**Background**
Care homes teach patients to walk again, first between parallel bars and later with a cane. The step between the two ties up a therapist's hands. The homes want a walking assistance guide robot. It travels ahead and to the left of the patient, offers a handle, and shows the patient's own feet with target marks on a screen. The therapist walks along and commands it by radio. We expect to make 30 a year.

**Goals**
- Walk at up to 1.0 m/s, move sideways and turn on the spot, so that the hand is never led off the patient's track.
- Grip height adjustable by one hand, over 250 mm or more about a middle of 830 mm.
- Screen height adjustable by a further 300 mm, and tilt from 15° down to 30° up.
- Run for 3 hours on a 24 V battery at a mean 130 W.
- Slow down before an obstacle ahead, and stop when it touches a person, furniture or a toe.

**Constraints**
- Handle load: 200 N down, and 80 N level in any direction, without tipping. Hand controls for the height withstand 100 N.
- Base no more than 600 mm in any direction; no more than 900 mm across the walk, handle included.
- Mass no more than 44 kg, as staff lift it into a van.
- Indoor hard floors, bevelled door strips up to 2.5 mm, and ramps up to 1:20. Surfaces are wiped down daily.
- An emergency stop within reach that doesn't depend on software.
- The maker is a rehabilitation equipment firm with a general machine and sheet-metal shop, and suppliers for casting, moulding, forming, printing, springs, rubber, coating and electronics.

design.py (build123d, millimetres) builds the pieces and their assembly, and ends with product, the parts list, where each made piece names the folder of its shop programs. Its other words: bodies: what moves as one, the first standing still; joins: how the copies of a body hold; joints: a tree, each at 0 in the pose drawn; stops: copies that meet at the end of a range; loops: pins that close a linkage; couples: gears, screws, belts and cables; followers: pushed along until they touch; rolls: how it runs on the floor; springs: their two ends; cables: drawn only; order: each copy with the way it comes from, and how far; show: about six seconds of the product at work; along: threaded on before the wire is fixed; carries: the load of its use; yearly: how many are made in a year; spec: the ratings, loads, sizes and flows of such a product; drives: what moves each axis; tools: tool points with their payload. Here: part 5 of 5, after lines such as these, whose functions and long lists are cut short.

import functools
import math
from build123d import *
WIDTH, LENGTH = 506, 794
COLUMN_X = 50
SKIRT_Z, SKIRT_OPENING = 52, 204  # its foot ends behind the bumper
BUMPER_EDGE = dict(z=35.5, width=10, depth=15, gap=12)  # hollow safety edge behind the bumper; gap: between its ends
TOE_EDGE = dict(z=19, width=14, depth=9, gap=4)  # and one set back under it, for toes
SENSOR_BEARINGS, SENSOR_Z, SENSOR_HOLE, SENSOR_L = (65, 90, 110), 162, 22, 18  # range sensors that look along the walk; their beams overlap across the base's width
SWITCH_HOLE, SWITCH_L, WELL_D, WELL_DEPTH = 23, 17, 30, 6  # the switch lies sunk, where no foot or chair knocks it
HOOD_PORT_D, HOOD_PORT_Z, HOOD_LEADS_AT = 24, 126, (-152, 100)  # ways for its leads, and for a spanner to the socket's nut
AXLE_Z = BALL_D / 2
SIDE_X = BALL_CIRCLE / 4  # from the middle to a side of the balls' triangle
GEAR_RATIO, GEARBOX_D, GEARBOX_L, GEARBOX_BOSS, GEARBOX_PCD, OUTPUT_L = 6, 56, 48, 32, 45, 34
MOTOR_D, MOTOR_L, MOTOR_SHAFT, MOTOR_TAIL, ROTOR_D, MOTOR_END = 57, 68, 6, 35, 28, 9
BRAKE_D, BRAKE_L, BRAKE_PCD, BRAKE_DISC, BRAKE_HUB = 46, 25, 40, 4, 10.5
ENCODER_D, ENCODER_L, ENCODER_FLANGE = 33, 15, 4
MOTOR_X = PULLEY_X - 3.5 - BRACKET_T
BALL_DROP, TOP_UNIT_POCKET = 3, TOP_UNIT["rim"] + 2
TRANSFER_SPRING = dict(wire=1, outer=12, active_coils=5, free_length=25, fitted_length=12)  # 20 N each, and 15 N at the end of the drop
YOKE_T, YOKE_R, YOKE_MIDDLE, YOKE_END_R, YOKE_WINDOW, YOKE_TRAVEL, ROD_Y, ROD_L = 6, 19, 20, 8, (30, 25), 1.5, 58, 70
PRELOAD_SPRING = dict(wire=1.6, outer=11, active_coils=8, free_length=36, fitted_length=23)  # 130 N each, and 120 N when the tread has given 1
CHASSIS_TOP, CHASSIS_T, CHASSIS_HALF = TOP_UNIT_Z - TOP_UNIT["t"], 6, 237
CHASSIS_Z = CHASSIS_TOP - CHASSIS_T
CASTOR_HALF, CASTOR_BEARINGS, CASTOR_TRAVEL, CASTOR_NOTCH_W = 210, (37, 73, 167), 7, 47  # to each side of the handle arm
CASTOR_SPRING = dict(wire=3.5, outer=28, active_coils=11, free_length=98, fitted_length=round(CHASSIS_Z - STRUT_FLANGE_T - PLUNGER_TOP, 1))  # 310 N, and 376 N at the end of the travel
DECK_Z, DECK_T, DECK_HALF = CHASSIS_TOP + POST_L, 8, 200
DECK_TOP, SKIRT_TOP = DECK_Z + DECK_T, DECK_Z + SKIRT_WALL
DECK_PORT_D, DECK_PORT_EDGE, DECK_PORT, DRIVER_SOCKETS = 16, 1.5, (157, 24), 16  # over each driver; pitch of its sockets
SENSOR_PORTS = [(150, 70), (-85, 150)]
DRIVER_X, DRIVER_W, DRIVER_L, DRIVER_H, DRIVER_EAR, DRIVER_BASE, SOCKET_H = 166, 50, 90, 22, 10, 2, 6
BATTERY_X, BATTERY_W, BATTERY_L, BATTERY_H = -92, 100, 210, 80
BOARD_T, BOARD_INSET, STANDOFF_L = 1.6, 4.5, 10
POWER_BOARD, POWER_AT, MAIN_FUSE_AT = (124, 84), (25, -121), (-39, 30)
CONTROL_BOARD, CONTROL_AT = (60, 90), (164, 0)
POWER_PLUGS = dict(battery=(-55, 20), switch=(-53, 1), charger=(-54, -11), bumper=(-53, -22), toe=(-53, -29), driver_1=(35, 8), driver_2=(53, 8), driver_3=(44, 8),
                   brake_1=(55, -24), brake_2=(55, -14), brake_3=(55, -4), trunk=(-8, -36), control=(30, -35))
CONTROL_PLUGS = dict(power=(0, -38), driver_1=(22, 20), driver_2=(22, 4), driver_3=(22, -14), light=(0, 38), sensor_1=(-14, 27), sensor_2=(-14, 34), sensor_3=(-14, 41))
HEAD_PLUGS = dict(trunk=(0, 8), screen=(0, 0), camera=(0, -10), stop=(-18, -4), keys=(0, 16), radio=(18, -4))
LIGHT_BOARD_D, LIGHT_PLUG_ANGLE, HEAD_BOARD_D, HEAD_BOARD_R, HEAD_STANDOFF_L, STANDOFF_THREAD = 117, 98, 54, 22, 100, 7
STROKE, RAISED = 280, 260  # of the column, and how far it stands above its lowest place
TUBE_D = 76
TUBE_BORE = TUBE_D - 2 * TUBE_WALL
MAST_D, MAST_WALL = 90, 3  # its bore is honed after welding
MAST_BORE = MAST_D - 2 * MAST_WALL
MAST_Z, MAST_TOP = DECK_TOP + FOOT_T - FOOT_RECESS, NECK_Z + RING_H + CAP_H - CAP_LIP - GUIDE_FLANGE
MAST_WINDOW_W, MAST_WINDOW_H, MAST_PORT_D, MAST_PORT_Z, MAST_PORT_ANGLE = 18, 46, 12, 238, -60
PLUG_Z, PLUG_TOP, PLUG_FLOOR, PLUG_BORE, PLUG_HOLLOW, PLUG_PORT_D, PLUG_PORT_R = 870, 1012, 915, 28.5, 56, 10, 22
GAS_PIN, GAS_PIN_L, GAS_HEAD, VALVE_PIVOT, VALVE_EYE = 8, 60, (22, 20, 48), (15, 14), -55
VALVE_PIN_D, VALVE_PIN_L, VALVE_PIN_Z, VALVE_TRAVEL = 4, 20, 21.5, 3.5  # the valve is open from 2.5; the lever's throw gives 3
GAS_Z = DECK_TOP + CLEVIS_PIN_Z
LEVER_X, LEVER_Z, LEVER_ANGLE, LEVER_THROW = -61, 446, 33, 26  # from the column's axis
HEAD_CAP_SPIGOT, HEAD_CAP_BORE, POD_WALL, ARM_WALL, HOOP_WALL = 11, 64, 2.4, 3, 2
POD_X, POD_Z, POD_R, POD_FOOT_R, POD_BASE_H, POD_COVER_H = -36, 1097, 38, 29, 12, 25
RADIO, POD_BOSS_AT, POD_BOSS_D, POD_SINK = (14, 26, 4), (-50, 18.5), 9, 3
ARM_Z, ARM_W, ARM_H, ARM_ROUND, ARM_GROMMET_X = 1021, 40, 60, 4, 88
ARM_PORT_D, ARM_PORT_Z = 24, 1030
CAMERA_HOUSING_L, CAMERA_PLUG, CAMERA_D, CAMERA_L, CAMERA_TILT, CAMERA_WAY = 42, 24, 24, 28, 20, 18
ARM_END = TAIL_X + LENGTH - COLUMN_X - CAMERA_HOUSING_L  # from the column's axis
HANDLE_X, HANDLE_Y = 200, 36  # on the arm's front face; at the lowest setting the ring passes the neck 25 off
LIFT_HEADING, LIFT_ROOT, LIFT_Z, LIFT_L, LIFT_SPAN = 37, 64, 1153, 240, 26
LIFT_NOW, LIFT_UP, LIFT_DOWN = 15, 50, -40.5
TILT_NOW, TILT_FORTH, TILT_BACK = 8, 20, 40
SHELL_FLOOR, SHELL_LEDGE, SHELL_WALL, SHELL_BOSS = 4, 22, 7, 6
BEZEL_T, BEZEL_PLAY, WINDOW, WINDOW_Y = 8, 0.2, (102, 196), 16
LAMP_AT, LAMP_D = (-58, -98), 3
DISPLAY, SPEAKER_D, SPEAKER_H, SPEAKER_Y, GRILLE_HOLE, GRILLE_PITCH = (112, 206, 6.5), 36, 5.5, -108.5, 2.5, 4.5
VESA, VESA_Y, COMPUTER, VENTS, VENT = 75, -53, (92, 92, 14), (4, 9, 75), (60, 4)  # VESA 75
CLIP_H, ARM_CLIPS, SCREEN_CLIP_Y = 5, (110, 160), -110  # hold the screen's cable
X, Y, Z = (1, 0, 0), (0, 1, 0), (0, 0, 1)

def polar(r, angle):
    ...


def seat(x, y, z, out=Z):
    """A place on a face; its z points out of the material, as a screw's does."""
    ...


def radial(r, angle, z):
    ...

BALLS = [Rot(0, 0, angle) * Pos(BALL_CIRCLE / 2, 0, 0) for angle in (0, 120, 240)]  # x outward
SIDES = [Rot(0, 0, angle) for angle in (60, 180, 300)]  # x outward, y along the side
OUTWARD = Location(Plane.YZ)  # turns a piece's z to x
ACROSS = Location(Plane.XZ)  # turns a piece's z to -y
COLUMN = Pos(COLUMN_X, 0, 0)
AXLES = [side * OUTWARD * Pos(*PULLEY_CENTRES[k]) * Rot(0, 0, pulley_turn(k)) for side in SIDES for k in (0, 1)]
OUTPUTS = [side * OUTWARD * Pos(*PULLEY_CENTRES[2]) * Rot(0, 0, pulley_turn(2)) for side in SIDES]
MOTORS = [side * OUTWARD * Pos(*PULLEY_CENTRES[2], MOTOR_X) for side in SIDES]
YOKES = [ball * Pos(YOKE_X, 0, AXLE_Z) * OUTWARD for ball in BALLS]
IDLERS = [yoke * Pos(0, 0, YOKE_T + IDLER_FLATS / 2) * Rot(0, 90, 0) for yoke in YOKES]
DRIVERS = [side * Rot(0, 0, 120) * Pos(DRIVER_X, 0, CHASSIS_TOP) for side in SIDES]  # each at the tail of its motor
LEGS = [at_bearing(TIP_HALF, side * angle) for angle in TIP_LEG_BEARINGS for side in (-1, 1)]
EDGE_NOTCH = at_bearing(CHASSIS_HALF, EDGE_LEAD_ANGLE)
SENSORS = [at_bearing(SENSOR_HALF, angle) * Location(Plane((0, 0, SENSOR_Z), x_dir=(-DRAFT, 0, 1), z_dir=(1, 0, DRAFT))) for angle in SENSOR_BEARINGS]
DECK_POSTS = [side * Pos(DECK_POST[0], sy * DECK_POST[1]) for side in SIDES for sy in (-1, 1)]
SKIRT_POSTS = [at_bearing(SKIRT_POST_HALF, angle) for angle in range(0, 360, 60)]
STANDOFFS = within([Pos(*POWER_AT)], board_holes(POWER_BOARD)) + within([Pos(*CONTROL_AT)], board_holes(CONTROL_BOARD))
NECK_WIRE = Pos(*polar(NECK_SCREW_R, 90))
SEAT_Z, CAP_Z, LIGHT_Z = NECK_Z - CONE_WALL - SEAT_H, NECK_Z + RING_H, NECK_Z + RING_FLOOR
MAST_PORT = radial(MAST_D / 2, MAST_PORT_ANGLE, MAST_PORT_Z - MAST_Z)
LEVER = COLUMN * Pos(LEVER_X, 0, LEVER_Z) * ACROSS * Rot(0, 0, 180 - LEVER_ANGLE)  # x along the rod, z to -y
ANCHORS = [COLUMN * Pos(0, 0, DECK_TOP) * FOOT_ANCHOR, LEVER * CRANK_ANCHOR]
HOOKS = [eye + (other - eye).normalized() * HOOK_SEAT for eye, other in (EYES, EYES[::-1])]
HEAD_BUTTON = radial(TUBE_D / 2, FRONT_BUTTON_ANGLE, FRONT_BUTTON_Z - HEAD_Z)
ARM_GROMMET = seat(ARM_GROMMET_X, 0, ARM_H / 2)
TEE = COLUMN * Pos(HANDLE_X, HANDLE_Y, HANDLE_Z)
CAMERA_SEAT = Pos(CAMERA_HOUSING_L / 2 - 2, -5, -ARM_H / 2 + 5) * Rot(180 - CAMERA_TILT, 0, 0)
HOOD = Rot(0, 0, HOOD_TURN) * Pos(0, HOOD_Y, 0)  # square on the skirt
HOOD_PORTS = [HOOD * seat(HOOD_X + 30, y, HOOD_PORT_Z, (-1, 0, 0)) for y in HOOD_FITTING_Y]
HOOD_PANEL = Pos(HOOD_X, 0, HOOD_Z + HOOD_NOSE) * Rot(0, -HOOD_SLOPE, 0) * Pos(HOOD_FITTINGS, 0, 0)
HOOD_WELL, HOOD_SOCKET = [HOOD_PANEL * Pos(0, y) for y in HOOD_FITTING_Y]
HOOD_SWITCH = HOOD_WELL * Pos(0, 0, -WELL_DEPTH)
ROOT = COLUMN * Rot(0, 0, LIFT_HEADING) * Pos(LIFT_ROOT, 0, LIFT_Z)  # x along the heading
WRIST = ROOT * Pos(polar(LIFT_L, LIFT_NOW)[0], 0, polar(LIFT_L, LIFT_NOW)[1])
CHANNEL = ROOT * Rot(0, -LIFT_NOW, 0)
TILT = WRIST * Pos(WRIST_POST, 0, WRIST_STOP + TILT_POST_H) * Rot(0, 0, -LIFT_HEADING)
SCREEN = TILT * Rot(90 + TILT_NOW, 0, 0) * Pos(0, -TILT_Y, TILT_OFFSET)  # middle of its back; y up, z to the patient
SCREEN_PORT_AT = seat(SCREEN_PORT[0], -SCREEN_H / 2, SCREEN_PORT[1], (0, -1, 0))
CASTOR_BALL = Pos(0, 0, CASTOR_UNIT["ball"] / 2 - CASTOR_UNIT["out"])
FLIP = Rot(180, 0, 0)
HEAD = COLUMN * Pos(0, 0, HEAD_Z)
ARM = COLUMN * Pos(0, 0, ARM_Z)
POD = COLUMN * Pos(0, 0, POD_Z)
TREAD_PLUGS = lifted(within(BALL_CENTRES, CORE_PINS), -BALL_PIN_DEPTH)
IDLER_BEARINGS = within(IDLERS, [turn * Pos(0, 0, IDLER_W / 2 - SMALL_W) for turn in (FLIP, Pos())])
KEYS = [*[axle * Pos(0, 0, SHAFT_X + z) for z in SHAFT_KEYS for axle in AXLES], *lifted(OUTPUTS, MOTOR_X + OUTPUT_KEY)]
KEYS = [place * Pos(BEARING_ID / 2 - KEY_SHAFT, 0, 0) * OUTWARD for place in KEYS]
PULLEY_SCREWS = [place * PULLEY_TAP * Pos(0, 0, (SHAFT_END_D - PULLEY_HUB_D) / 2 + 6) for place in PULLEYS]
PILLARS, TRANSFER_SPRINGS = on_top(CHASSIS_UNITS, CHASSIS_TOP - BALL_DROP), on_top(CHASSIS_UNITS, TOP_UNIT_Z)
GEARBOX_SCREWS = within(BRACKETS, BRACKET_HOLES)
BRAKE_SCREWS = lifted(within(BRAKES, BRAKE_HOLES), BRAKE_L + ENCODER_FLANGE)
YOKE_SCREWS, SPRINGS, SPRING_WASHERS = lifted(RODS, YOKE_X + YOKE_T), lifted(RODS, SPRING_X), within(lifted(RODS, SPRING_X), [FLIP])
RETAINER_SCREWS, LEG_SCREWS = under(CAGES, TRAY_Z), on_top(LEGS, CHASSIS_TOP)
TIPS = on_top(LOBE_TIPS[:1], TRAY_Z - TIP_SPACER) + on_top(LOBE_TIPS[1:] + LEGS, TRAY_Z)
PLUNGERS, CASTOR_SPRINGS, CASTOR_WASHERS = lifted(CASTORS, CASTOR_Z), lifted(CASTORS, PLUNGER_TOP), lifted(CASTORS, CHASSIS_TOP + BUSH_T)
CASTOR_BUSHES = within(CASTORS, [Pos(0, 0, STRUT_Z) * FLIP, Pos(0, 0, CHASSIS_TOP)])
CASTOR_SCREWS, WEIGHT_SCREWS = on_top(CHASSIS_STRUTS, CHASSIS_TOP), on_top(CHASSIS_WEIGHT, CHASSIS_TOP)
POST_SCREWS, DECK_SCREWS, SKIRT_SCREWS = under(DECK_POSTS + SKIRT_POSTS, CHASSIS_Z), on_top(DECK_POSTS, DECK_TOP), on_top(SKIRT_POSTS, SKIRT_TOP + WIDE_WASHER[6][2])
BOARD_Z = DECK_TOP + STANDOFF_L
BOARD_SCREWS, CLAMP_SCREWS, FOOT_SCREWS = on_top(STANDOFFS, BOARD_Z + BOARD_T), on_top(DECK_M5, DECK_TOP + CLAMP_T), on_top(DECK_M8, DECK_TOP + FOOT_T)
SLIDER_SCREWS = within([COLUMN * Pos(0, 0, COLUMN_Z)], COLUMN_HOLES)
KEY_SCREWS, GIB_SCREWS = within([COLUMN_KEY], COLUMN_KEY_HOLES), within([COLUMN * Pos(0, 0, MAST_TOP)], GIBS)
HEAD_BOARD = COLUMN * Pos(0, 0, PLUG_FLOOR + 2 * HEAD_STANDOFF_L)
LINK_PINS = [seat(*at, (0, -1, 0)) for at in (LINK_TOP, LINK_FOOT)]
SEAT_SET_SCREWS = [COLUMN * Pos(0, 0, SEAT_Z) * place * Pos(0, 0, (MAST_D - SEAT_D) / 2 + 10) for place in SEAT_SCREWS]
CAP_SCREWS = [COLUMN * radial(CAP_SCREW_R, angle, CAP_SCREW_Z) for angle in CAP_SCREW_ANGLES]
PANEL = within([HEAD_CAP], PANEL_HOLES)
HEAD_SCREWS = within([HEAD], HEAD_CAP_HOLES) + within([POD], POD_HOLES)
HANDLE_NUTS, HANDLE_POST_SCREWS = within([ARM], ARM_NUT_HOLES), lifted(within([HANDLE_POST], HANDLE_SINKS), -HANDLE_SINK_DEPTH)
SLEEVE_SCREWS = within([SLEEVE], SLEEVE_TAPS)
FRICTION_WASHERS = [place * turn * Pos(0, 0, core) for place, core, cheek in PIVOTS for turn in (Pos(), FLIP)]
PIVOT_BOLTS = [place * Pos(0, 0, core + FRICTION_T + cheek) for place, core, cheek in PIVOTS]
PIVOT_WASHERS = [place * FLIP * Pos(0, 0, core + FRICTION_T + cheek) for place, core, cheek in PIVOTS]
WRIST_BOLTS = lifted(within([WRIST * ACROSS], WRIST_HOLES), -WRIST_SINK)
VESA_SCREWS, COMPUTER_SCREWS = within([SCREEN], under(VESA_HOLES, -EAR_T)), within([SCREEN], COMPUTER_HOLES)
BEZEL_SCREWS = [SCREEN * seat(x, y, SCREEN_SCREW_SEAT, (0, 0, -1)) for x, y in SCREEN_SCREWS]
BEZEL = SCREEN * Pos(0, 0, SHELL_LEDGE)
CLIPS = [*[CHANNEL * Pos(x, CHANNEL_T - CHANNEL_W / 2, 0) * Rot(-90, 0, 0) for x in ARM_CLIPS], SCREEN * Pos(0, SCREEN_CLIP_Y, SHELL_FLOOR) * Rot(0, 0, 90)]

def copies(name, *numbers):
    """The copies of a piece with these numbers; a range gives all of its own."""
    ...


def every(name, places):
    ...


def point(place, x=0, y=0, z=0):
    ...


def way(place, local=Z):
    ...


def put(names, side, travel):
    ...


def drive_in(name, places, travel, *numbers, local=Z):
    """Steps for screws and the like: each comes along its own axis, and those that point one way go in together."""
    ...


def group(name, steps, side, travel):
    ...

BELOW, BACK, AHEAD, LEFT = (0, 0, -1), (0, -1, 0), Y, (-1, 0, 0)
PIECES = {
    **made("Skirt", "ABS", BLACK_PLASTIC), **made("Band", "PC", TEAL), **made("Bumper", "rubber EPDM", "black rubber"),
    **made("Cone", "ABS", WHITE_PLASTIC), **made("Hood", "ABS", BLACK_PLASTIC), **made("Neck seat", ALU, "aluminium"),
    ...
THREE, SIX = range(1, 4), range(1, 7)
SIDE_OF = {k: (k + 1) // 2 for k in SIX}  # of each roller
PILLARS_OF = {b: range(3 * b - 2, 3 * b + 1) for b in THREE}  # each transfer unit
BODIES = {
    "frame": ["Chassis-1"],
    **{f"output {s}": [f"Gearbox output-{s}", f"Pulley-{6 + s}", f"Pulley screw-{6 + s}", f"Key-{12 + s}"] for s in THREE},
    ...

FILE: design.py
JOINS = [
    *[[dowel, f"{plate}-{s}", "press"] for s in THREE for plate, n in (("Roller plate", 4 * s - 3), ("Floating plate", 4 * s - 1)) for dowel in copies("Plate dowel", n, n + 1)],
    *[[f"Bearing outer ring-{2 * k - 1}", f"Roller plate-{SIDE_OF[k]}", "press"] for k in SIX],
    *[[f"Bearing inner ring-{2 * k - outer}", f"Roller shaft-{k}", "press"] for k in SIX for outer in (1, 0)],
    *[[f"Ball tread-{b}", f"Ball core-{b}", "overmould"] for b in THREE],
    *[[f"Tread plug-{k}", f"Ball tread-{SIDE_OF[k]}", "glue"] for k in SIX],
    *[[f"Idler outer ring-{k}", f"Idler-{SIDE_OF[k]}", "press"] for k in SIX],
    *[[bush, f"Castor guide-{k}", "press"] for k in SIX for bush in copies("Castor bush", 2 * k - 1, 2 * k)],
    *[[f"Castor housing-{k}", f"Castor plunger-{k}", "glue"] for k in SIX],
    *[[f"Range sensor-{k}", "Skirt-1", "snap"] for k in THREE],
    ["Tray rim-1", "Undertray-1", "weld"], ["Bumper switch-1", "Tray rim-1", "glue"], ["Toe switch-1", "Tray rim-1", "glue"], ["Slider-1", "Column-1", "glue"], ["Head key-1", "Column plug-1", "press"],
    *[[f"Wiper-{b}", f"Retainer-{b}", "glue"] for b in THREE],
    *[[f"Encoder disc-{s}", f"Motor rotor-{s}", "press"] for s in THREE],
    ["Battery pad-1", "Battery clamp-1", "glue"], ["Clevis pin-1", "Clevis-1", "press"], ["Plug pin-1", "Column plug-1", "press"], ["Column plug-1", "Column-1", "glue"],
    ["Mast-1", "Mast foot-1", "weld"], ["Lever lug-1", "Mast-1", "weld"], ["Handle arm-1", "Head tube-1", "weld"], ["Root block-1", "Head tube-1", "weld"],
    ["Band-1", "Skirt-1", "glue"], ["Bumper-1", "Skirt-1", "glue"], ["Hood-1", "Skirt-1", "glue"], ["Main switch-1", "Hood-1", "snap"], ["Grommet-1", "Handle arm-1", "snap"], ["Grommet-2", "Mast-1", "snap"],
    ["Radio-1", "Pod base-1", "glue"], ["Camera-1", "Camera housing-1", "glue"], ["Remote-1", "Holster-1", "rests"], ["Sliding label-1", "Handle arm-1", "glue"],
    *[[nut, "Handle arm-1", "crimp"] for nut in every("Rivet nut", HANDLE_NUTS)], ["Grip-1", "Hoop-1", "glue"], ["Grip-2", "Hoop-2", "glue"],
    ["Link pin-1", "Root block-1", "press"], ["Link pin-2", "Wrist block-1", "press"], ["Tilt pin-1", "Tilt post-1", "press"],
    *[[f"Friction washer-{k}", block, "glue"] for k, block in zip(SIX, ["Root block-1"] * 2 + ["Wrist block-1"] * 2 + ["Tilt post-1"] * 2)],
    ["Cable grip-1", "Column plug-1", "press"], *[[f"Cable clip-{k}", host, "glue"] for k, host in zip(THREE, ("Screen arm-1", "Screen arm-1", "Screen shell-1"))],
    ["Display-1", "Bezel-1", "glue"], ["Speaker-1", "Bezel-1", "glue"], ["Status lamp-1", "Bezel-1", "glue"]]


def hinge(name, on, moves, place, **more):
    return {"name": name, "type": "hinge", "on": on, "moves": moves, "at": point(place), "axis": way(place), **more}


def slide(name, on, moves, place, ends, **more):
    return {"name": name, "type": "slide", "on": on, "moves": moves, "at": point(place), "axis": way(place), "range": ends, **more}


LIFT_RANGE = [LIFT_DOWN - LIFT_NOW, LIFT_UP - LIFT_NOW]
TILT_ENDS = [-TILT_BACK - TILT_NOW, TILT_FORTH - TILT_NOW]
HEIGHT_RANGE = [-RAISED, STROKE - RAISED]

JOINTS = [
    *[hinge(f"drive {s}", "frame", f"output {s}", OUTPUTS[s - 1] * Pos(0, 0, MOTOR_X)) for s in THREE],
    *[hinge(f"rotor {s}", "frame", f"rotor {s}", MOTORS[s - 1] * Pos(0, 0, -GEARBOX_L)) for s in THREE],
    *[hinge(f"roller {k}", "frame", f"roller {k}", AXLES[k - 1] * Pos(0, 0, SIDE_X)) for k in SIX],
    *[slide(f"yoke {b}", "frame", f"yoke {b}", YOKES[b - 1], [-YOKE_TRAVEL, 0]) for b in THREE],
    *[hinge(f"idler {b}", f"yoke {b}", f"idler {b}", IDLERS[b - 1]) for b in THREE],
    *[slide(f"transfer {b}", "frame", f"transfer {b}", PILLARS[PILLARS_OF[b][0] - 1] * Pos(0, 0, BALL_DROP), [-BALL_DROP, 0]) for b in THREE],
    *[{"name": f"ball {b}", "type": "ball", "on": "frame", "moves": f"ball {b}", "at": point(BALLS[b - 1], z=AXLE_Z), "axis": way(SIDES[b - 1], X)} for b in THREE],
    *[slide(f"castor {k}", "frame", f"castor {k}", CASTOR_BUSHES[2 * k - 2] * FLIP, [0, CASTOR_TRAVEL]) for k in SIX],
    *[hinge(f"castor ball {k}", f"castor {k}", f"castor ball {k}", seat(*point(PLUNGERS[k - 1] * CASTOR_BALL), X)) for k in SIX],
    hinge("height lever", "frame", "height lever", LEVER * FLIP, range=[0, LEVER_THROW]),
    hinge("release link", "height lever", "release link", LINK_PINS[0]),
    hinge("valve lever", "frame", "valve lever", seat(COLUMN_X + VALVE_PIVOT[0], 0, GAS_Z + VALVE_PIVOT[1], Y)),
    slide("valve pin", "frame", "valve pin", COLUMN * Pos(0, 0, GAS_Z + VALVE_PIN_Z + VALVE_PIN_L / 2), [0, VALVE_TRAVEL]),
    slide("grip height", "frame", "column", COLUMN * Pos(0, 0, MAST_TOP), HEIGHT_RANGE, holds_by=["Gas spring tube-1", "Gas spring rod-1"]),
    hinge("screen lift", "column", "screen arm", ROOT * ACROSS, range=LIFT_RANGE, holds_by=["Friction washer-1", "Screen arm-1"]),
    hinge("arm link", "column", "arm link", ROOT * ACROSS * Pos(0, -LIFT_SPAN)),
    hinge("wrist", "arm link", "wrist", WRIST * ACROSS * Pos(0, -LIFT_SPAN)),
    hinge("screen tilt", "wrist", "screen", TILT * OUTWARD, range=TILT_ENDS, holds_by=["Friction washer-5", "Left bracket-1"])]

STOPS = [
    *[{"joint": f"transfer {b}", "at": 0, "between": [f"Top transfer-{b}", f"Transfer pillar-{PILLARS_OF[b][0]}"]} for b in THREE],
    *[{"joint": f"transfer {b}", "at": -BALL_DROP, "between": [f"Top transfer-{b}", "Chassis-1"]} for b in THREE],
    *[{"joint": f"castor {k}", "at": 0, "between": [f"Castor washer-{k}", f"Castor bush-{2 * k}"]} for k in SIX],
    *[{"joint": f"castor {k}", "at": CASTOR_TRAVEL, "between": [f"Castor plunger-{k}", f"Castor bush-{2 * k - 1}"]} for k in SIX],
    *[{"joint": "height lever", "at": end, "between": ["Lever crank-1", "Mast-1"]} for end in (0, LEVER_THROW)],
    *[{"joint": "grip height", "at": end, "between": ["Column key-1", "Mast-1"]} for end in HEIGHT_RANGE],
    *[{"joint": "screen lift", "at": end, "between": ["Screen arm-1", block]} for end, block in zip(LIFT_RANGE, ("Wrist block-1", "Root block-1"))],
    *[{"joint": "screen tilt", "at": end, "between": ["Tilt pin-1", "Right bracket-1"]} for end in TILT_ENDS]]

FOLLOWERS = [*[{"joint": f"yoke {b}", "between": [f"Idler-{b}", f"Ball tread-{b}"], "toward": -1} for b in THREE],
             *[{"joint": f"transfer {b}", "between": [f"Top transfer ball-{b}", f"Ball tread-{b}"], "toward": -1} for b in THREE],
             {"joint": "valve pin", "between": ["Valve pin-1", "Valve lever-1"], "toward": -1}]

SPRING_ENDS = [
    *[{"copy": f"Transfer spring-{k}", "from": [f"transfer {b}", point(TRANSFER_SPRINGS[k - 1])], "to": ["frame", point(TRANSFER_SPRINGS[k - 1], z=TRANSFER_SPRING["fitted_length"])]}
      for b in THREE for k in PILLARS_OF[b]],
    *[{"copy": f"Preload spring-{k}", "from": [f"yoke {SIDE_OF[k]}", point(place)], "to": ["frame", point(place, z=PRELOAD_SPRING["fitted_length"])]} for k, place in zip(SIX, SPRINGS)],
    *[{"copy": f"Castor spring-{k}", "from": [f"castor {k}", point(place)], "to": ["frame", point(place, z=CASTOR_SPRING["fitted_length"])]} for k, place in zip(SIX, CASTOR_SPRINGS)],
    {"copy": "Lever spring-1", "from": ["frame", point(Pos(HOOKS[0]))], "to": ["height lever", point(Pos(HOOKS[1]))]}]

LOOPS = [{"between": ["release link", "valve lever"], "at": point(LINK_PINS[1]), "axis": list(Y)},
         {"between": ["screen arm", "wrist"], "at": point(WRIST), "axis": way(WRIST * ACROSS)}]

COUPLES = [
    *[{"follows": f"rotor {s}", "drive": f"drive {s}", "ratio": GEAR_RATIO, "between": [f"Motor rotor-{s}", f"Gearbox output-{s}"], "unit": True} for s in THREE],
    *[{"follows": f"roller {k}", "drive": f"drive {SIDE_OF[k]}", "between": [f"Pulley-{k}", f"Pulley-{6 + SIDE_OF[k]}"], "belt": f"Belt-{SIDE_OF[k]}"} for k in SIX],
    *[{"follows": f"ball {b}.turn", "drive": f"roller {2 * b - 1}", "between": [f"Ball tread-{b}", f"Roller-{2 * b - 1}"], "friction": True} for b in THREE]]


def roller_set(s):
    """Two rollers between their plates, built aside and screwed under the chassis. Each bearing is pressed by the ring that is tight; the inner ones are backed through the plate's lip as the shafts go in."""
    out, pair = way(SIDES[s - 1], X), (2 * s - 1, 2 * s)
    inward = [-v for v in out]
    bearing = lambda n, travel: put([f"Bearing outer ring-{n}", f"Bearing inner ring-{n}"], out, travel)
    steps = [put(f"Roller plate-{s}", Z, 0), *[bearing(2 * k - 1, 20) for k in pair]]
    for k in pair:
        steps += group(f"axle {k}", [put(f"Roller shaft-{k}", Z, 0), *drive_in("Key", KEYS, 10, k), put(f"Roller-{k}", out, 70), put(f"Roller spacer-{k}", out, 50), bearing(2 * k, 50)], out, 20)
    steps += group(f"outer plate {s}", [put(f"Floating plate-{s}", Z, 0), put(copies("Wave washer", *pair), inward, 20)], out, 50)
    steps += [*drive_in("Key", KEYS, 10, *[6 + k for k in pair]), put(copies("Pulley", *pair), out, 40), *drive_in("Pulley screw", PULLEY_SCREWS, 15, *pair),
              put(copies("Plate dowel", range(4 * s - 3, 4 * s + 1)), Z, 20)]
    return [*group(f"roller set {s}", steps, BELOW, 40), put(copies("Plate screw", range(4 * s - 3, 4 * s + 1)), Z, 25)]


def motor_set(s):
    """Motor, brake, encoder and pulley on their bracket; the belt is pulled tight by sliding it."""
    out = way(SIDES[s - 1], X)
    inward = [-v for v in out]
    steps = [put([f"{part}-{s}" for part in ("Gearbox", "Gearbox output", "Motor stator", "Motor rotor")], Z, 0),
             put([f"Brake-{s}", f"Brake disc-{s}"], inward, 50), put([f"Encoder-{s}", f"Encoder disc-{s}"], inward, 25),
             *drive_in("Brake screw", BRAKE_SCREWS, 45, range(3 * s - 2, 3 * s + 1)), put(f"Motor bracket-{s}", out, 80),
             *drive_in("Gearbox screw", GEARBOX_SCREWS, 40, range(4 * s - 3, 4 * s + 1)), *drive_in("Key", KEYS, 10, 12 + s),
             put(f"Pulley-{6 + s}", out, 40), *drive_in("Pulley screw", PULLEY_SCREWS, 15, 6 + s)]
    return [*group(f"motor set {s}", steps, Z, 90), {"put": [f"Belt-{s}"], "in_place": "threaded"},
            put(copies("Bracket washer", 2 * s - 1, 2 * s), Z, 15), put(copies("Bracket screw", 2 * s - 1, 2 * s), Z, 20)]


def ball_set(b):
    """A ball goes in from below; its yoke is then drawn against it by the springs."""
    out, pair = way(BALLS[b - 1], X), (2 * b - 1, 2 * b)
    bearing = lambda n: put([f"Idler outer ring-{n}", f"Idler inner ring-{n}"], way(IDLER_BEARINGS[n - 1]), 20)
    idler = [put(f"Idler-{b}", Z, 0), bearing(pair[0]), put(f"Idler axle-{b}", way(IDLERS[b - 1]), 40), bearing(pair[1])]
    yoke = [put(f"Yoke-{b}", Z, 0), *group(f"idler {b}", idler, out, 20), put(copies("Idler screw", *pair), out, 15), put(copies("Yoke screw", *pair), out, 80)]
    ball = [put(f"Ball core-{b}", Z, 0), {"put": [f"Ball tread-{b}"], "in_place": "poured"}, *drive_in("Tread plug", TREAD_PLUGS, 20, *pair)]  # the tread is moulded in place, round its core
    return [put([f"Top transfer-{b}", f"Top transfer ball-{b}"], Z, 20),
            *[put(copies(name, PILLARS_OF[b]), Z, 40) for name in ("Transfer spring", "Transfer pillar", "Transfer screw")], put(copies("Transfer nut", PILLARS_OF[b]), BELOW, 15),
            put(copies("Cage post", *pair), BELOW, 100), put(copies("Cage screw", range(4 * b - 3, 4 * b + 1)), Z, 25),
            *group(f"ball {b}", ball, BELOW, 110), put(copies("Preload spring", *pair), BELOW, 60), *group(f"yoke {b}", yoke, out, 80),
            *[put(copies(name, *pair), [-v for v in out], travel) for name, travel in (("Spring washer", 19), ("Spring nut", 18))]]


def castor_set(k):
    """A strut is built aside, its spring closed in a hand press while the nuts go on, and is screwed under the chassis."""
    plunger = [put(f"Castor plunger-{k}", Z, 0), put([f"Castor housing-{k}", f"Castor ball-{k}"], BELOW, 25)]
    guide = [put(f"Castor guide-{k}", Z, 0), *drive_in("Castor bush", CASTOR_BUSHES, 15, 2 * k - 1, 2 * k)]
    steps = [*plunger, put(f"Castor spring-{k}", Z, 110), *group(f"castor guide {k}", guide, Z, 100), put(f"Castor washer-{k}", Z, 25), *[put(nut, Z, 25) for nut in copies("Castor nut", 2 * k - 1, 2 * k)]]
    return [*group(f"castor {k}", steps, BELOW, 140), put(copies("Castor screw", range(3 * k - 2, 3 * k + 1)), Z, 25)]


def friction_pivot(n, bolt):
    return [put(bolt, way(PIVOT_BOLTS[n - 1]), 60), *[step for name in ("Pivot washer", "Disc spring", "Pivot nut") for step in drive_in(name, PIVOT_WASHERS, 20, n)]]


def washers(*numbers):
    return drive_in("Friction washer", FRICTION_WASHERS, 10, *numbers)


LIFT_SIDE, LIFT_AHEAD = way(ROOT * ACROSS), way(ROOT, X)
SCREEN_FRONT = way(SCREEN)

ORDER = [
    put("Chassis-1", Z, 0), put(every("Post", DECK_POSTS + SKIRT_POSTS), Z, 20), put(every("Post screw", POST_SCREWS), BELOW, 25),
    *[step for s in THREE for step in roller_set(s)],
    *[step for b in THREE for step in ball_set(b)],
    *[step for b in THREE for step in group(f"retainer {b}", [put(f"Retainer-{b}", Z, 0), put(f"Wiper-{b}", Z, 10)], BELOW, 40)],
    put(every("Anti-tip leg", LEGS), BELOW, 40), put(every("Leg screw", LEGS), Z, 30),
    put("Counterweight-1", BELOW, 100), put(every("Weight screw", WEIGHT_SCREWS), Z, 25), *[step for k in SIX for step in castor_set(k)],
    *group("undertray", [put("Undertray-1", Z, 0), put("Tray rim-1", Z, 10), put("Toe switch-1", Z, 30), put("Bumper switch-1", Z, 15)], BELOW, 50), put(every("Retainer screw", RETAINER_SCREWS), BELOW, 25),
    put("Foot spacer-1", BELOW, 10), *[put(list(foot), BELOW, 20) for foot in zip(every("Anti-tip foot", TIPS), every("Anti-tip stud", TIPS))],
    *[step for s in THREE for step in motor_set(s)],
    put(copies("Motor driver", THREE), Z, 90), put(copies("Driver screw", SIX), Z, 15),
    *group("deck", [put("Deck-1", Z, 0), put("Clevis-1", Z, 10), put(copies("Clevis screw", 1, 2), BELOW, 25), put(every("Standoff", STANDOFFS), Z, 15)], Z, 40),
    put(copies("Post screw", range(len(POST_SCREWS) + 1, len(POST_SCREWS + DECK_SCREWS) + 1)), Z, 25),
    *group("skirt", [put("Skirt-1", Z, 0), put("Bumper-1", Z, 170), put("Band-1", Z, 140), *drive_in("Range sensor", SENSORS, 25),
                     *group("hood", [put("Hood-1", Z, 0), put("Main switch-1", way(HOOD * HOOD_PANEL), 25), put("Charge socket-1", way(HOOD * HOOD_PANEL), 20),
                                     put("Socket nut-1", way(HOOD * HOOD_PANEL, BELOW), 14)], way(HOOD_PORTS[0]), 40)], Z, 200), put(copies("Skirt washer", SIX), Z, 15), put(copies("Skirt screw", SIX), Z, 25),
    put(["Gas spring rod-1", "Gas spring tube-1", "Valve lever-1", "Valve pin-1"], Z, 40), put("Clevis pin-1", Y, 50),
    *group("mast", [put("Mast foot-1", Z, 0), put("Mast-1", Z, 10), put("Lever lug-1", LEFT, 30), put("Grommet-2", way(MAST_PORT), 15), *drive_in("Spring anchor", ANCHORS, 15, 1)], Z, 750), put(copies("Foot screw", SIX), Z, 30),
    *group("height lever", [put("Lever crank-1", Z, 0), *drive_in("Spring anchor", ANCHORS, 15, 2)], BACK, 60), put("Lever pivot-1", BACK, 25), put("Release link-1", BACK, 60), put(copies("Link screw", 1, 2), BACK, 20), put("Lever spring-1", Y, 40),
    *group("column", [put("Column-1", Z, 0), put("Slider-1", BELOW, 35), *drive_in("Slider screw", SLIDER_SCREWS, 20), put("Column plug-1", Z, 100), put("Head key-1", Y, 10),
                      put("Cable grip-1", Z, 105), put(copies("Head standoff", THREE), Z, 110), put(copies("Head standoff", 4, 5, 6), Z, 15), put("Head board-1", Z, 25), put(copies("Head board screw", THREE), Z, 25)], Z, 420),
    put("Plug pin-1", X, 70), put("Column key-1", X, 20), put(copies("Key screw", 1, 2), X, 30), put("Top guide-1", Z, 490), *drive_in("Gib screw", GIB_SCREWS, 10),
    put("Neck seat-1", Z, 530), *drive_in("Seat screw", SEAT_SET_SCREWS, 20),
    put(["Power board-1", "Control board-1"], Z, 20), put(every("Board screw", BOARD_SCREWS), Z, 15),
    put("Battery-1", Z, 20), *group("battery clamp", [put("Battery clamp-1", Z, 0), put("Battery pad-1", BELOW, 90)], Z, 90), put(every("Clamp screw", CLAMP_SCREWS), Z, 20),
    put("Cone-1", Z, 950), put("Lever rod-1", way(LEVER, X), 30), put("Lever knob-1", way(LEVER, X), 20),
    put("Neck ring-1", Z, 520), put("Light board-1", Z, 510), put(copies("Neck screw", THREE), Z, 25), put("Neck cap-1", Z, 490), *drive_in("Cap screw", CAP_SCREWS, 30),
    *group("head", [
        put("Head tube-1", Z, 0), put("Handle arm-1", X, 20), put("Root block-1", LIFT_AHEAD, 20), put("Grommet-1", Z, 15),
        put(copies("Rivet nut", 1, 2), Y, 20), put("Pod base-1", LEFT, 30), *drive_in("Head screw", HEAD_SCREWS, 12, 3, 4), put("Radio-1", Z, 30), put("Pod cover-1", Z, 30), put(copies("Cover screw", 1, 2), BELOW, 25),
        put("Black button-2", way(HEAD_BUTTON), 30),
        *group("camera", [put("Camera housing-1", Z, 0), put("Camera-1", way(CAMERA_SEAT), 45)], X, 40), put(copies("Camera screw", 1, 2), BELOW, 20),
        put("Holster-1", Y, 15), put(copies("Holster screw", 1, 2), Y, 20)], Z, 170),
    put("Knob spacer-1", LEFT, 20), put("Star knob-1", LEFT, 40),
    *group("ring handle", [*group("right hoop", [put("Hoop-1", Z, 0), {"put": ["Grip-1"], "along": "Hoop-1"}], Z, 0), put("Hoop sleeve-1", LEFT, 30),
                           *group("left hoop", [put("Hoop-2", Z, 0), {"put": ["Grip-2"], "along": "Hoop-2"}], LEFT, 30),
                           *drive_in("Sleeve screw", SLEEVE_SCREWS, 20), put("Handle tee-1", Z, 20), put("Handle tee-2", BELOW, 20), put("Handle post-1", Z, 20),
                           put(copies("Handle bolt", 1, 2), BELOW, 55)], Y, 30), put(copies("Handle screw", 1, 2), Y, 55),
    *washers(1, 2),
    *group("wrist", [put("Wrist block-1", Z, 0), *washers(3, 4),
                     *group("tilt post", [put("Tilt post-1", Z, 0), put("Tilt pin-1", X, 35), *washers(5, 6)], Z, 15), *drive_in("Wrist screw", WRIST_BOLTS, 45),
                     put("Arm link-1", [-v for v in way(CHANNEL, X)], 30), put("Link pin-2", LIFT_SIDE, 40)], way(CHANNEL, X), 30), put("Link pin-1", LIFT_SIDE, 40),
    *group("screen arm", [put("Screen arm-1", Z, 0), put(copies("Cable clip", 1, 2), way(CHANNEL, BELOW), 30)], way(CHANNEL), 50), *friction_pivot(1, "Arm bolt-1"), *friction_pivot(2, "Arm bolt-2"),
    put("Right bracket-1", X, 20), put("Left bracket-1", LEFT, 20), *friction_pivot(3, "Tilt bolt-1"),
    *group("screen", [put("Screen shell-1", Z, 0), put(["Computer-1", "Cable clip-3"], SCREEN_FRONT, 35), *drive_in("Computer screw", COMPUTER_SCREWS, 15),
                      *group("bezel", [put("Bezel-1", Z, 0), put(["Display-1", "Speaker-1", "Status lamp-1"], way(SCREEN, BELOW), 15)], SCREEN_FRONT, 15),
                      *drive_in("Bezel screw", BEZEL_SCREWS, 30)], SCREEN_FRONT, 20), *drive_in("Vesa screw", VESA_SCREWS, 20),
    *group("head cap", [put("Head cap-1", Z, 0), put(["Yellow button-1", "Black button-1"], Z, 30), put(["Stop button-1", "Stop button head-1"], Z, 40), put(copies("Button nut", THREE), BELOW, 30)], Z, 40),
    *drive_in("Head screw", HEAD_SCREWS, 15, 1, 2), put("Remote-1", Z, 60), put("Sliding label-1", BACK, 20)]


def cable(d, *stations, finish="black rubber"):
    """Stations are (body, point) or (body, point, direction); without a direction the cable runs from the station before to the one after."""
    spots = [Vector(*station[1]) for station in stations]
    ways = [Vector(*station[2]) if len(station) > 2 else spots[min(k + 1, len(spots) - 1)] - spots[max(k - 1, 0)] for k, station in enumerate(stations)]
    return {"d": d, "finish": finish, "through": [[station[0], [round(v, 2) for v in spot], [round(v, 3) for v in heading.normalized()]] for station, spot, heading in zip(stations, spots, ways)]}


def fixed(d, *stations, body="frame", **more):
    """A cable on one body; stations are points or (point, direction)."""
    return cable(d, *[(body, *station) if len(station) == 2 else (body, station) for station in stations], **more)


def plug(board, at, heading=Z):
    return point(board, *at, BOARD_T), heading


def socket_of(s, n, heading=BELOW):
    return point(DRIVERS[s - 1], 0, (n - 1.5) * DRIVER_SOCKETS, DRIVER_H + SOCKET_H), heading


def deck_port(s, aside):
    """A cable's way down through the port over a driver."""
    return [(point(DRIVERS[s - 1], DECK_PORT[0] - DRIVER_X + aside[0], DECK_PORT[1] + aside[1], z - CHASSIS_TOP), BELOW) for z in (DECK_TOP, DECK_Z)]


def tail(s, along, r, sense=1):
    """Where a lead leaves the side of a motor, brake or encoder."""
    place = MOTORS[s - 1] * Pos(r, 0, -GEARBOX_L - MOTOR_L - along)
    return point(place), way(place, (sense, 0, 0))


def tail_lead(s, n, d, along, r):
    return fixed(d, tail(s, along, r), (point(DRIVERS[s - 1], -20, (n - 1.5) * DRIVER_SOCKETS, DRIVER_H + SOCKET_H + 20), way(DRIVERS[s - 1], X)), socket_of(s, n))


def down_through(port, aside=(0, 0)):
    return [((port[0] + aside[0], port[1] + aside[1], z), BELOW) for z in (DECK_TOP + 8, DECK_Z)]


def edge_lead(name, edge, side):
    """From the power board, down past the chassis and behind the skirt, to the top of a safety edge near one of its ends."""
    return fixed(3, plug(POWER, POWER_PLUGS[name]), *beside(TO_HOOD, -3 + 3 * side, -9), *down_through(HOOD_LEADS_AT, (-4, 1.7 * side)), (-190, 58 - 3 * side, 165),
                 (point(EDGE_NOTCH, -16, 2 * side, CHASSIS_TOP + 22), way(EDGE_NOTCH, (1, 0, -1))), *[(point(EDGE_NOTCH, -2.5, 2 * side, z), BELOW) for z in (CHASSIS_TOP + 4, CHASSIS_Z - 4)],
                 *[(point(EDGE_NOTCH, 1, side * (edge["gap"] / 2 + 2), z), BELOW) for z in (SKIRT_Z + 8, edge["z"] + edge["width"])])


def sensor_lead(k):
    back = [(point(SENSORS[k - 1], z=-SENSOR_L - run), way(SENSORS[k - 1])) for run in (6, 0)]
    return fixed(3, plug(CONTROL, CONTROL_PLUGS[f"sensor_{k}"]), *TO_SENSORS[k], *down_through(SENSOR_PORTS[k > 1], (5 - 2 * k, 0)), *UNDER_DECK.get(k, []), *back, finish="grey rubber")


def beside(route, aside, rise):
    return [(x + aside, y, z + rise) for x, y, z in route]


def cap_lead(d, at, start, terminal):
    """From the head board to a button in the cap, with a turn and a half to spare: the cap lifts 80 off the head before it pulls."""
    turns = [(point(HEAD_BOARD, *polar(SLACK_R, start + 90 * k), SLACK_Z + SLACK_RISE * k), (*polar(SLACK_R * math.pi / 2, start + 90 * k + 90), SLACK_RISE)) for k in range(6)]
    return fixed(d, plug(HEAD_BOARD, at), *turns, (terminal, Z), body="column")


def past_the_board(at, angle, rise):
    """From a socket of the head board, over its edge and down between it and the tube."""
    gap = polar((HEAD_BOARD_D + TUBE_BORE) / 4, angle)
    aside = ((gap[0] - at[0]) / 2, (gap[1] - at[1]) / 2)
    return [plug(HEAD_BOARD, at), over(HEAD_BOARD, at, aside, rise), (point(HEAD_BOARD, *gap, BOARD_T), BELOW), (point(HEAD_BOARD, *gap, -4), BELOW)]


def over(board, at, aside, height):
    """The top of the arc in which a cable leaves a board."""
    return point(board, at[0] + aside[0], at[1] + aside[1], height), (*aside, 0)


POWER, CONTROL = Pos(*POWER_AT, BOARD_Z), Pos(*CONTROL_AT, BOARD_Z)
COIL_R, COIL_TURNS, COIL_FROM, COIL_TO = 19, 8, MAST_PORT_Z + 8, PLUG_Z - 40  # round the gas spring, and free in the slider's bore at the lowest setting
COIL_ANGLES = [MAST_PORT_ANGLE + 60 + 90 * k for k in range(4 * COIL_TURNS + 1)]
COIL_RISE = (COIL_TO - COIL_FROM) / (len(COIL_ANGLES) - 1)
COIL = [("frame" if 2 * k < len(COIL_ANGLES) else "column", point(COLUMN, *polar(COIL_R, angle), COIL_FROM + k * COIL_RISE), (*polar(COIL_R * math.pi / 2, angle + 90), COIL_RISE))
        for k, angle in enumerate(COIL_ANGLES)]
SLACK_R, SLACK_Z, SLACK_RISE = 13, 18, 2  # loops over the head board
TO_DRIVERS = {1: [(50, -160, 254), (-60, -160, 240), (-135, -125, 235), (-160, -70, 232)], 2: [], 3: [(112, -60, 244), (116, 40, 244), (80, 115, 236)]}
TO_BRAKES = {1: [(45, -172, 244), *beside(TO_DRIVERS[1][1:], -3, -6)], 2: [(90, -132, 224)], 3: [(98, -120, 240), *beside(TO_DRIVERS[3], 6, -4)]}
BUS_TO_DRIVERS = {1: [(130, 70, 232), (20, 110, 232), (-70, 150, 232), (-145, 105, 232), (-160, 30, 228)], 2: [(140, -80, 236)], 3: [(130, 70, 246), (85, 120, 230)]}
TO_HOOD = [(-70, -150, 252), (-150, -110, 250), (-178, -10, 244), (-166, 62, 244)]
TO_SENSORS = {1: [(151, 50, 242)], 2: [(130, 60, 240), (60, 100, 226), (-50, 136, 226)], 3: [(128, 66, 236), (60, 104, 222), (-52, 140, 222)]}
UNDER_DECK = {1: [(132, 84, 174), (92, 128, 176), (74, 162, 165)]}  # a sensor's lead, between the posts and over the driver

# Rails. Battery, 25.2 V 20 Ah, 45 A. Its 40 A fuse feeds relays K1 and K2 in series; a 3 A blade fuse ahead of it feeds the main switch. The charger comes in through a 5 A fuse and a diode.
# Main switch, on and off: it feeds the converters and the stop circuit. With it off, the brakes are shut.
# Stop circuit: the stop button's first contact and the two four-wire safety edges hold latch relay K3, which only the yellow button resets. K3's contact carries K1's coil alone, 45 mA.
#   The second way doesn't pass K3's contacts: K2's coil and the brakes' switch return through a transistor, which the edges' own loop holds on, and through the stop button's second contact.
#   The control board reads that loop, K3's contact, the point between K1 and K2, and the motor rail: it won't start on a stuck contact.
# Starting: K1 closes, a timer charges the drivers through 10 ohm for 0.3 s and then lets go, K2 closes if the rail has come up, and the brakes lift. At a halt both relays open, and the rail is dead.
# Motor rail, 25.2 V, 14 A rated and 39 A peak: drivers 1 to 3, each behind a 15 A blade fuse, on an XT30 plug and a 6 mm lead of 2 x 1.5 mm2.
# Each driver feeds its motor (6 mm lead, 13 A peak) and its encoder (5 V), and takes its orders by RS-485 from the control board.
# Brakes, 24 V 0.3 A each: one 3 mm lead each, behind K1, a 3 A blade fuse and their switch. To wheel the robot, a hand holds the black button on the head's side:
#   the control board lifts them only while it is held, with K2 open and the stop circuit live. It ends a session at 21 V, which leaves an hour of that.
# 12 V 2 A: computer and display, through the coiled cable, the head board and the screen's cable. The computer feeds the speaker and the lamp, and the camera by USB over the head board.
# 5 V 2 A: control board with its gyro, light board, radio, range sensors. The buttons and the radio reach the base through the coiled cable.
# Range sensors: one 3 mm lead each, on the RS-485 bus. The robot slows to 0.1 m/s from 1.5 m before an obstacle and halts at 0.2 m; sideways and backward it moves at 0.1 m/s, and stops within the bumper's fold.
# Contacts are crimped first and pushed into their plugs once a cable is threaded. On each board, only plugs that do the same job fit each other's sockets.
CABLES = [
    fixed(7, (point(Pos(BATTERY_X + BATTERY_W / 2, -42, DECK_TOP + 50)), X), ((-20, -66, DECK_TOP + 50), BACK), plug(POWER, POWER_PLUGS["battery"], BELOW), finish="red rubber"),
    *[tail_lead(s, *lead) for s in THREE for lead in ((0, 6, -12, MOTOR_D / 2), (1, 3.5, BRAKE_L + 9, ENCODER_D / 2))],
    *[fixed(6, plug(POWER, POWER_PLUGS[f"driver_{s}"]), *(TO_DRIVERS[s] or [over(POWER, POWER_PLUGS["driver_2"], (10, -12), 22)]), *deck_port(s, (2, 3)), socket_of(s, 3), finish="red rubber") for s in THREE],
    *[fixed(3, plug(POWER, POWER_PLUGS[f"brake_{s}"]), *TO_BRAKES[s], *deck_port(s, (-4, 0)), (point(DRIVERS[s - 1], -30, 14, DRIVER_H + 38), way(DRIVERS[s - 1], LEFT)), tail(s, 15, BRAKE_D / 2, -1)) for s in THREE],
    *[fixed(4, plug(CONTROL, CONTROL_PLUGS[f"driver_{s}"]), *BUS_TO_DRIVERS[s], *deck_port(s, (2, -3)), socket_of(s, 2), finish="grey rubber") for s in THREE],
    fixed(5, plug(POWER, POWER_PLUGS["control"]), (110, -110, 262), plug(CONTROL, CONTROL_PLUGS["power"], BELOW), finish="grey rubber"),
    *[fixed(4, plug(POWER, POWER_PLUGS[name]), *beside(TO_HOOD, -2 * side, 3 * side), *down_through(HOOD_LEADS_AT, (2, 2.5 * side)), (point(port, z=-14), way(port)), (point(HOOD * place, z=-deep), way(HOOD * place)))
      for name, place, port, deep, side in zip(("switch", "charger"), (HOOD_SWITCH, HOOD_SOCKET), HOOD_PORTS, (SWITCH_L, 14), (1, -1))],
    edge_lead("bumper", BUMPER_EDGE, 1), edge_lead("toe", TOE_EDGE, -1), *[sensor_lead(k) for k in THREE],
    fixed(3, plug(CONTROL, CONTROL_PLUGS["light"]), (130, 50, 270), (90, 100, 290), (-10, 100, 300), (-10, 70, 320), (70, 75, 330), (115, 40, 345), (90, 50, 400),  # slack for lifting the cone
          (point(COLUMN * NECK_WIRE, z=460), Z), (point(COLUMN * NECK_WIRE, z=SEAT_Z), Z), (point(COLUMN * NECK_WIRE, z=LIGHT_Z + BOARD_T), Z)),
    cable(6.5, ("frame", *plug(POWER, POWER_PLUGS["trunk"])), ("frame", (70, -125, 262)), ("frame", point(COLUMN * radial(MAST_D / 2 + 12, MAST_PORT_ANGLE, MAST_PORT_Z)), (*polar(-1, MAST_PORT_ANGLE), 0)),
          ("frame", point(COLUMN * radial(MAST_BORE / 2, MAST_PORT_ANGLE, MAST_PORT_Z)), (*polar(-1, MAST_PORT_ANGLE), 0)), *COIL,
          ("column", point(COLUMN, 0, PLUG_PORT_R, PLUG_Z), Z), ("column", point(COLUMN, 0, PLUG_PORT_R, PLUG_FLOOR), Z), ("column", point(HEAD_BOARD, *HEAD_PLUGS["trunk"]), Z)),
    cap_lead(3.5, HEAD_PLUGS["stop"], 270, point(PANEL[0], z=-28)),
    *[cap_lead(2.5, (HEAD_PLUGS["keys"][0] + x, HEAD_PLUGS["keys"][1]), start, point(place, z=-20)) for x, start, place in ((-4, 170, PANEL[1]), (4, 160, PANEL[2]))],
    fixed(2.5, plug(HEAD_BOARD, HEAD_PLUGS["keys"]), (point(HEAD_BOARD, 2, 8, 25), (0, -1, 1)), (point(HEAD * HEAD_BUTTON, z=-20), way(HEAD_BUTTON)), body="column"),
    fixed(2.5, *past_the_board(HEAD_PLUGS["radio"], -55, 16), (point(POD, 0, -10), (-1, 0.8, 0)), (point(POD, -TUBE_BORE / 2), LEFT), (point(POD, -TUBE_D / 2 - 5), LEFT),
          (point(POD, -TUBE_D / 2 - 15, 0, POD_WALL - POD_BASE_H + RADIO[2]), (-0.5, 0, -1)), body="column"),
    fixed(3.5, *past_the_board(HEAD_PLUGS["camera"], -20, 22), (point(COLUMN, 12, -6, ARM_PORT_Z + 28), BELOW), (point(COLUMN, TUBE_BORE / 2, -5, ARM_PORT_Z - 4), X), (point(ARM, HANDLE_X, -6, 4), X),
          (point(ARM, ARM_END - CAMERA_PLUG, 4, 14), X), (point(ARM * Pos(ARM_END, 0, 0) * CAMERA_SEAT, z=-CAMERA_L), way(CAMERA_SEAT)), body="column"),
    cable(5, *[("column", *station) for station in past_the_board(HEAD_PLUGS["screen"], 5, 20)], ("column", point(COLUMN, 12, 2, ARM_PORT_Z + 30), BELOW),
          ("column", point(COLUMN, TUBE_BORE / 2, 3, ARM_PORT_Z), X), ("column", point(ARM * ARM_GROMMET, z=-ARM_WALL), Z),
          ("column", point(ARM * ARM_GROMMET, z=3), Z), ("column", point(ARM, ARM_GROMMET_X - 14, 20, ARM_H / 2 + 22), (-0.6, 1, 0)), ("column", point(ARM, 56, 42, ARM_H / 2 + 38), (0.2, 0.3, 1)),
          ("screen arm", point(CHANNEL, 62, -10.5, -22), way(CHANNEL, (1, 0, 1))), *[("screen arm", point(clip, z=CLIP_H), way(clip, X)) for clip in CLIPS[:2]],
          ("screen arm", point(CHANNEL, 195, -11, -24), way(CHANNEL, (1, -0.2, -1))), ("wrist", point(WRIST, 18, -34, -38), way(WRIST, X)),
          ("screen", point(SCREEN * SCREEN_PORT_AT, z=8), way(SCREEN, Y)), ("screen", point(SCREEN * SCREEN_PORT_AT, z=-SHELL_WALL), way(SCREEN, Y)),
          ("screen", point(CLIPS[2], -3, 0, CLIP_H), way(SCREEN, Y)), ("screen", point(SCREEN, 0, VESA_Y - COMPUTER[1] / 2, SHELL_FLOOR + CLIP_H), way(SCREEN, Y))),
    fixed(1.5, (point(SCREEN, 0, VESA_Y + COMPUTER[1] / 2, 11), way(SCREEN, Y)), (point(SCREEN, 0, WINDOW_Y, SHELL_LEDGE), SCREEN_FRONT), body="screen"),

    fixed(1.5, (point(SCREEN, -COMPUTER[0] / 2, LAMP_AT[1] + 14, 9), LEFT), (point(BEZEL, *LAMP_AT, -3), SCREEN_FRONT), body="screen"),
    fixed(1.5, (point(SCREEN, 24, VESA_Y - COMPUTER[1] / 2, 11), way(SCREEN, BACK)), (point(SCREEN, 6, SPEAKER_Y - 3, SHELL_LEDGE + DISPLAY[2] - SPEAKER_H), SCREEN_FRONT), body="screen")]

product = {
    "name": "Gait-training guide robot",
    "yearly": 30,
    "pieces": PIECES, "bodies": BODIES, "joins": JOINS, "joints": JOINTS, "stops": STOPS, "loops": LOOPS, "couples": COUPLES, "followers": FOLLOWERS, "springs": SPRING_ENDS,
    "rolls": {"along": list(AHEAD), "wheels": [*[[f"ball {b}.turn", f"Ball tread-{b}"] for b in THREE], *[[f"castor ball {k}", f"Castor ball-{k}"] for k in SIX]], "driven_by": "ball 2.turn"},
    "drives": [{"joint": f"drive {s}", "by": [f"Motor stator-{s}", f"Motor rotor-{s}"], "rated": 1.7, "peak": 5, "speed": 3000, "brake": True} for s in THREE],
    "tools": [{"on": "Handle tee-1", "at": point(TEE), "payload_kg": 20}],
    "cables": CABLES, "order": ORDER,
    "show": [{"move": {"height lever": LEVER_THROW}, "seconds": 0.3}, {"move": {"grip height": -150}, "seconds": 0.8}, {"move": {"height lever": 0}, "seconds": 0.3},
             {"move": {"screen lift": 30, "screen tilt": -25}, "seconds": 0.9}, {"light": True, "seconds": 0.3},
             {"move": {"drive 1": 600, "drive 2": -1200, "drive 3": 600}, "seconds": 2.2}, {"move": {"drive 1": 0, "drive 2": 0, "drive 3": 0}, "seconds": 1.6}],
    "carries": [{"on": ["Handle tee-1"], "newtons": 200}],
    "spec": {"size": [LENGTH, WIDTH, None], "grams": 44000, "volts": 24, "watts": 130, "run_hours": 3,
             "loads": [{"on": "Hoop sleeve-1", "newtons": 200, "way": list(BELOW)}, *[{"on": "Handle tee-1", "newtons": 80, "way": list(pull)} for pull in (X, AHEAD, BACK)], {"joint": "height lever", "newtons": 100}]}}
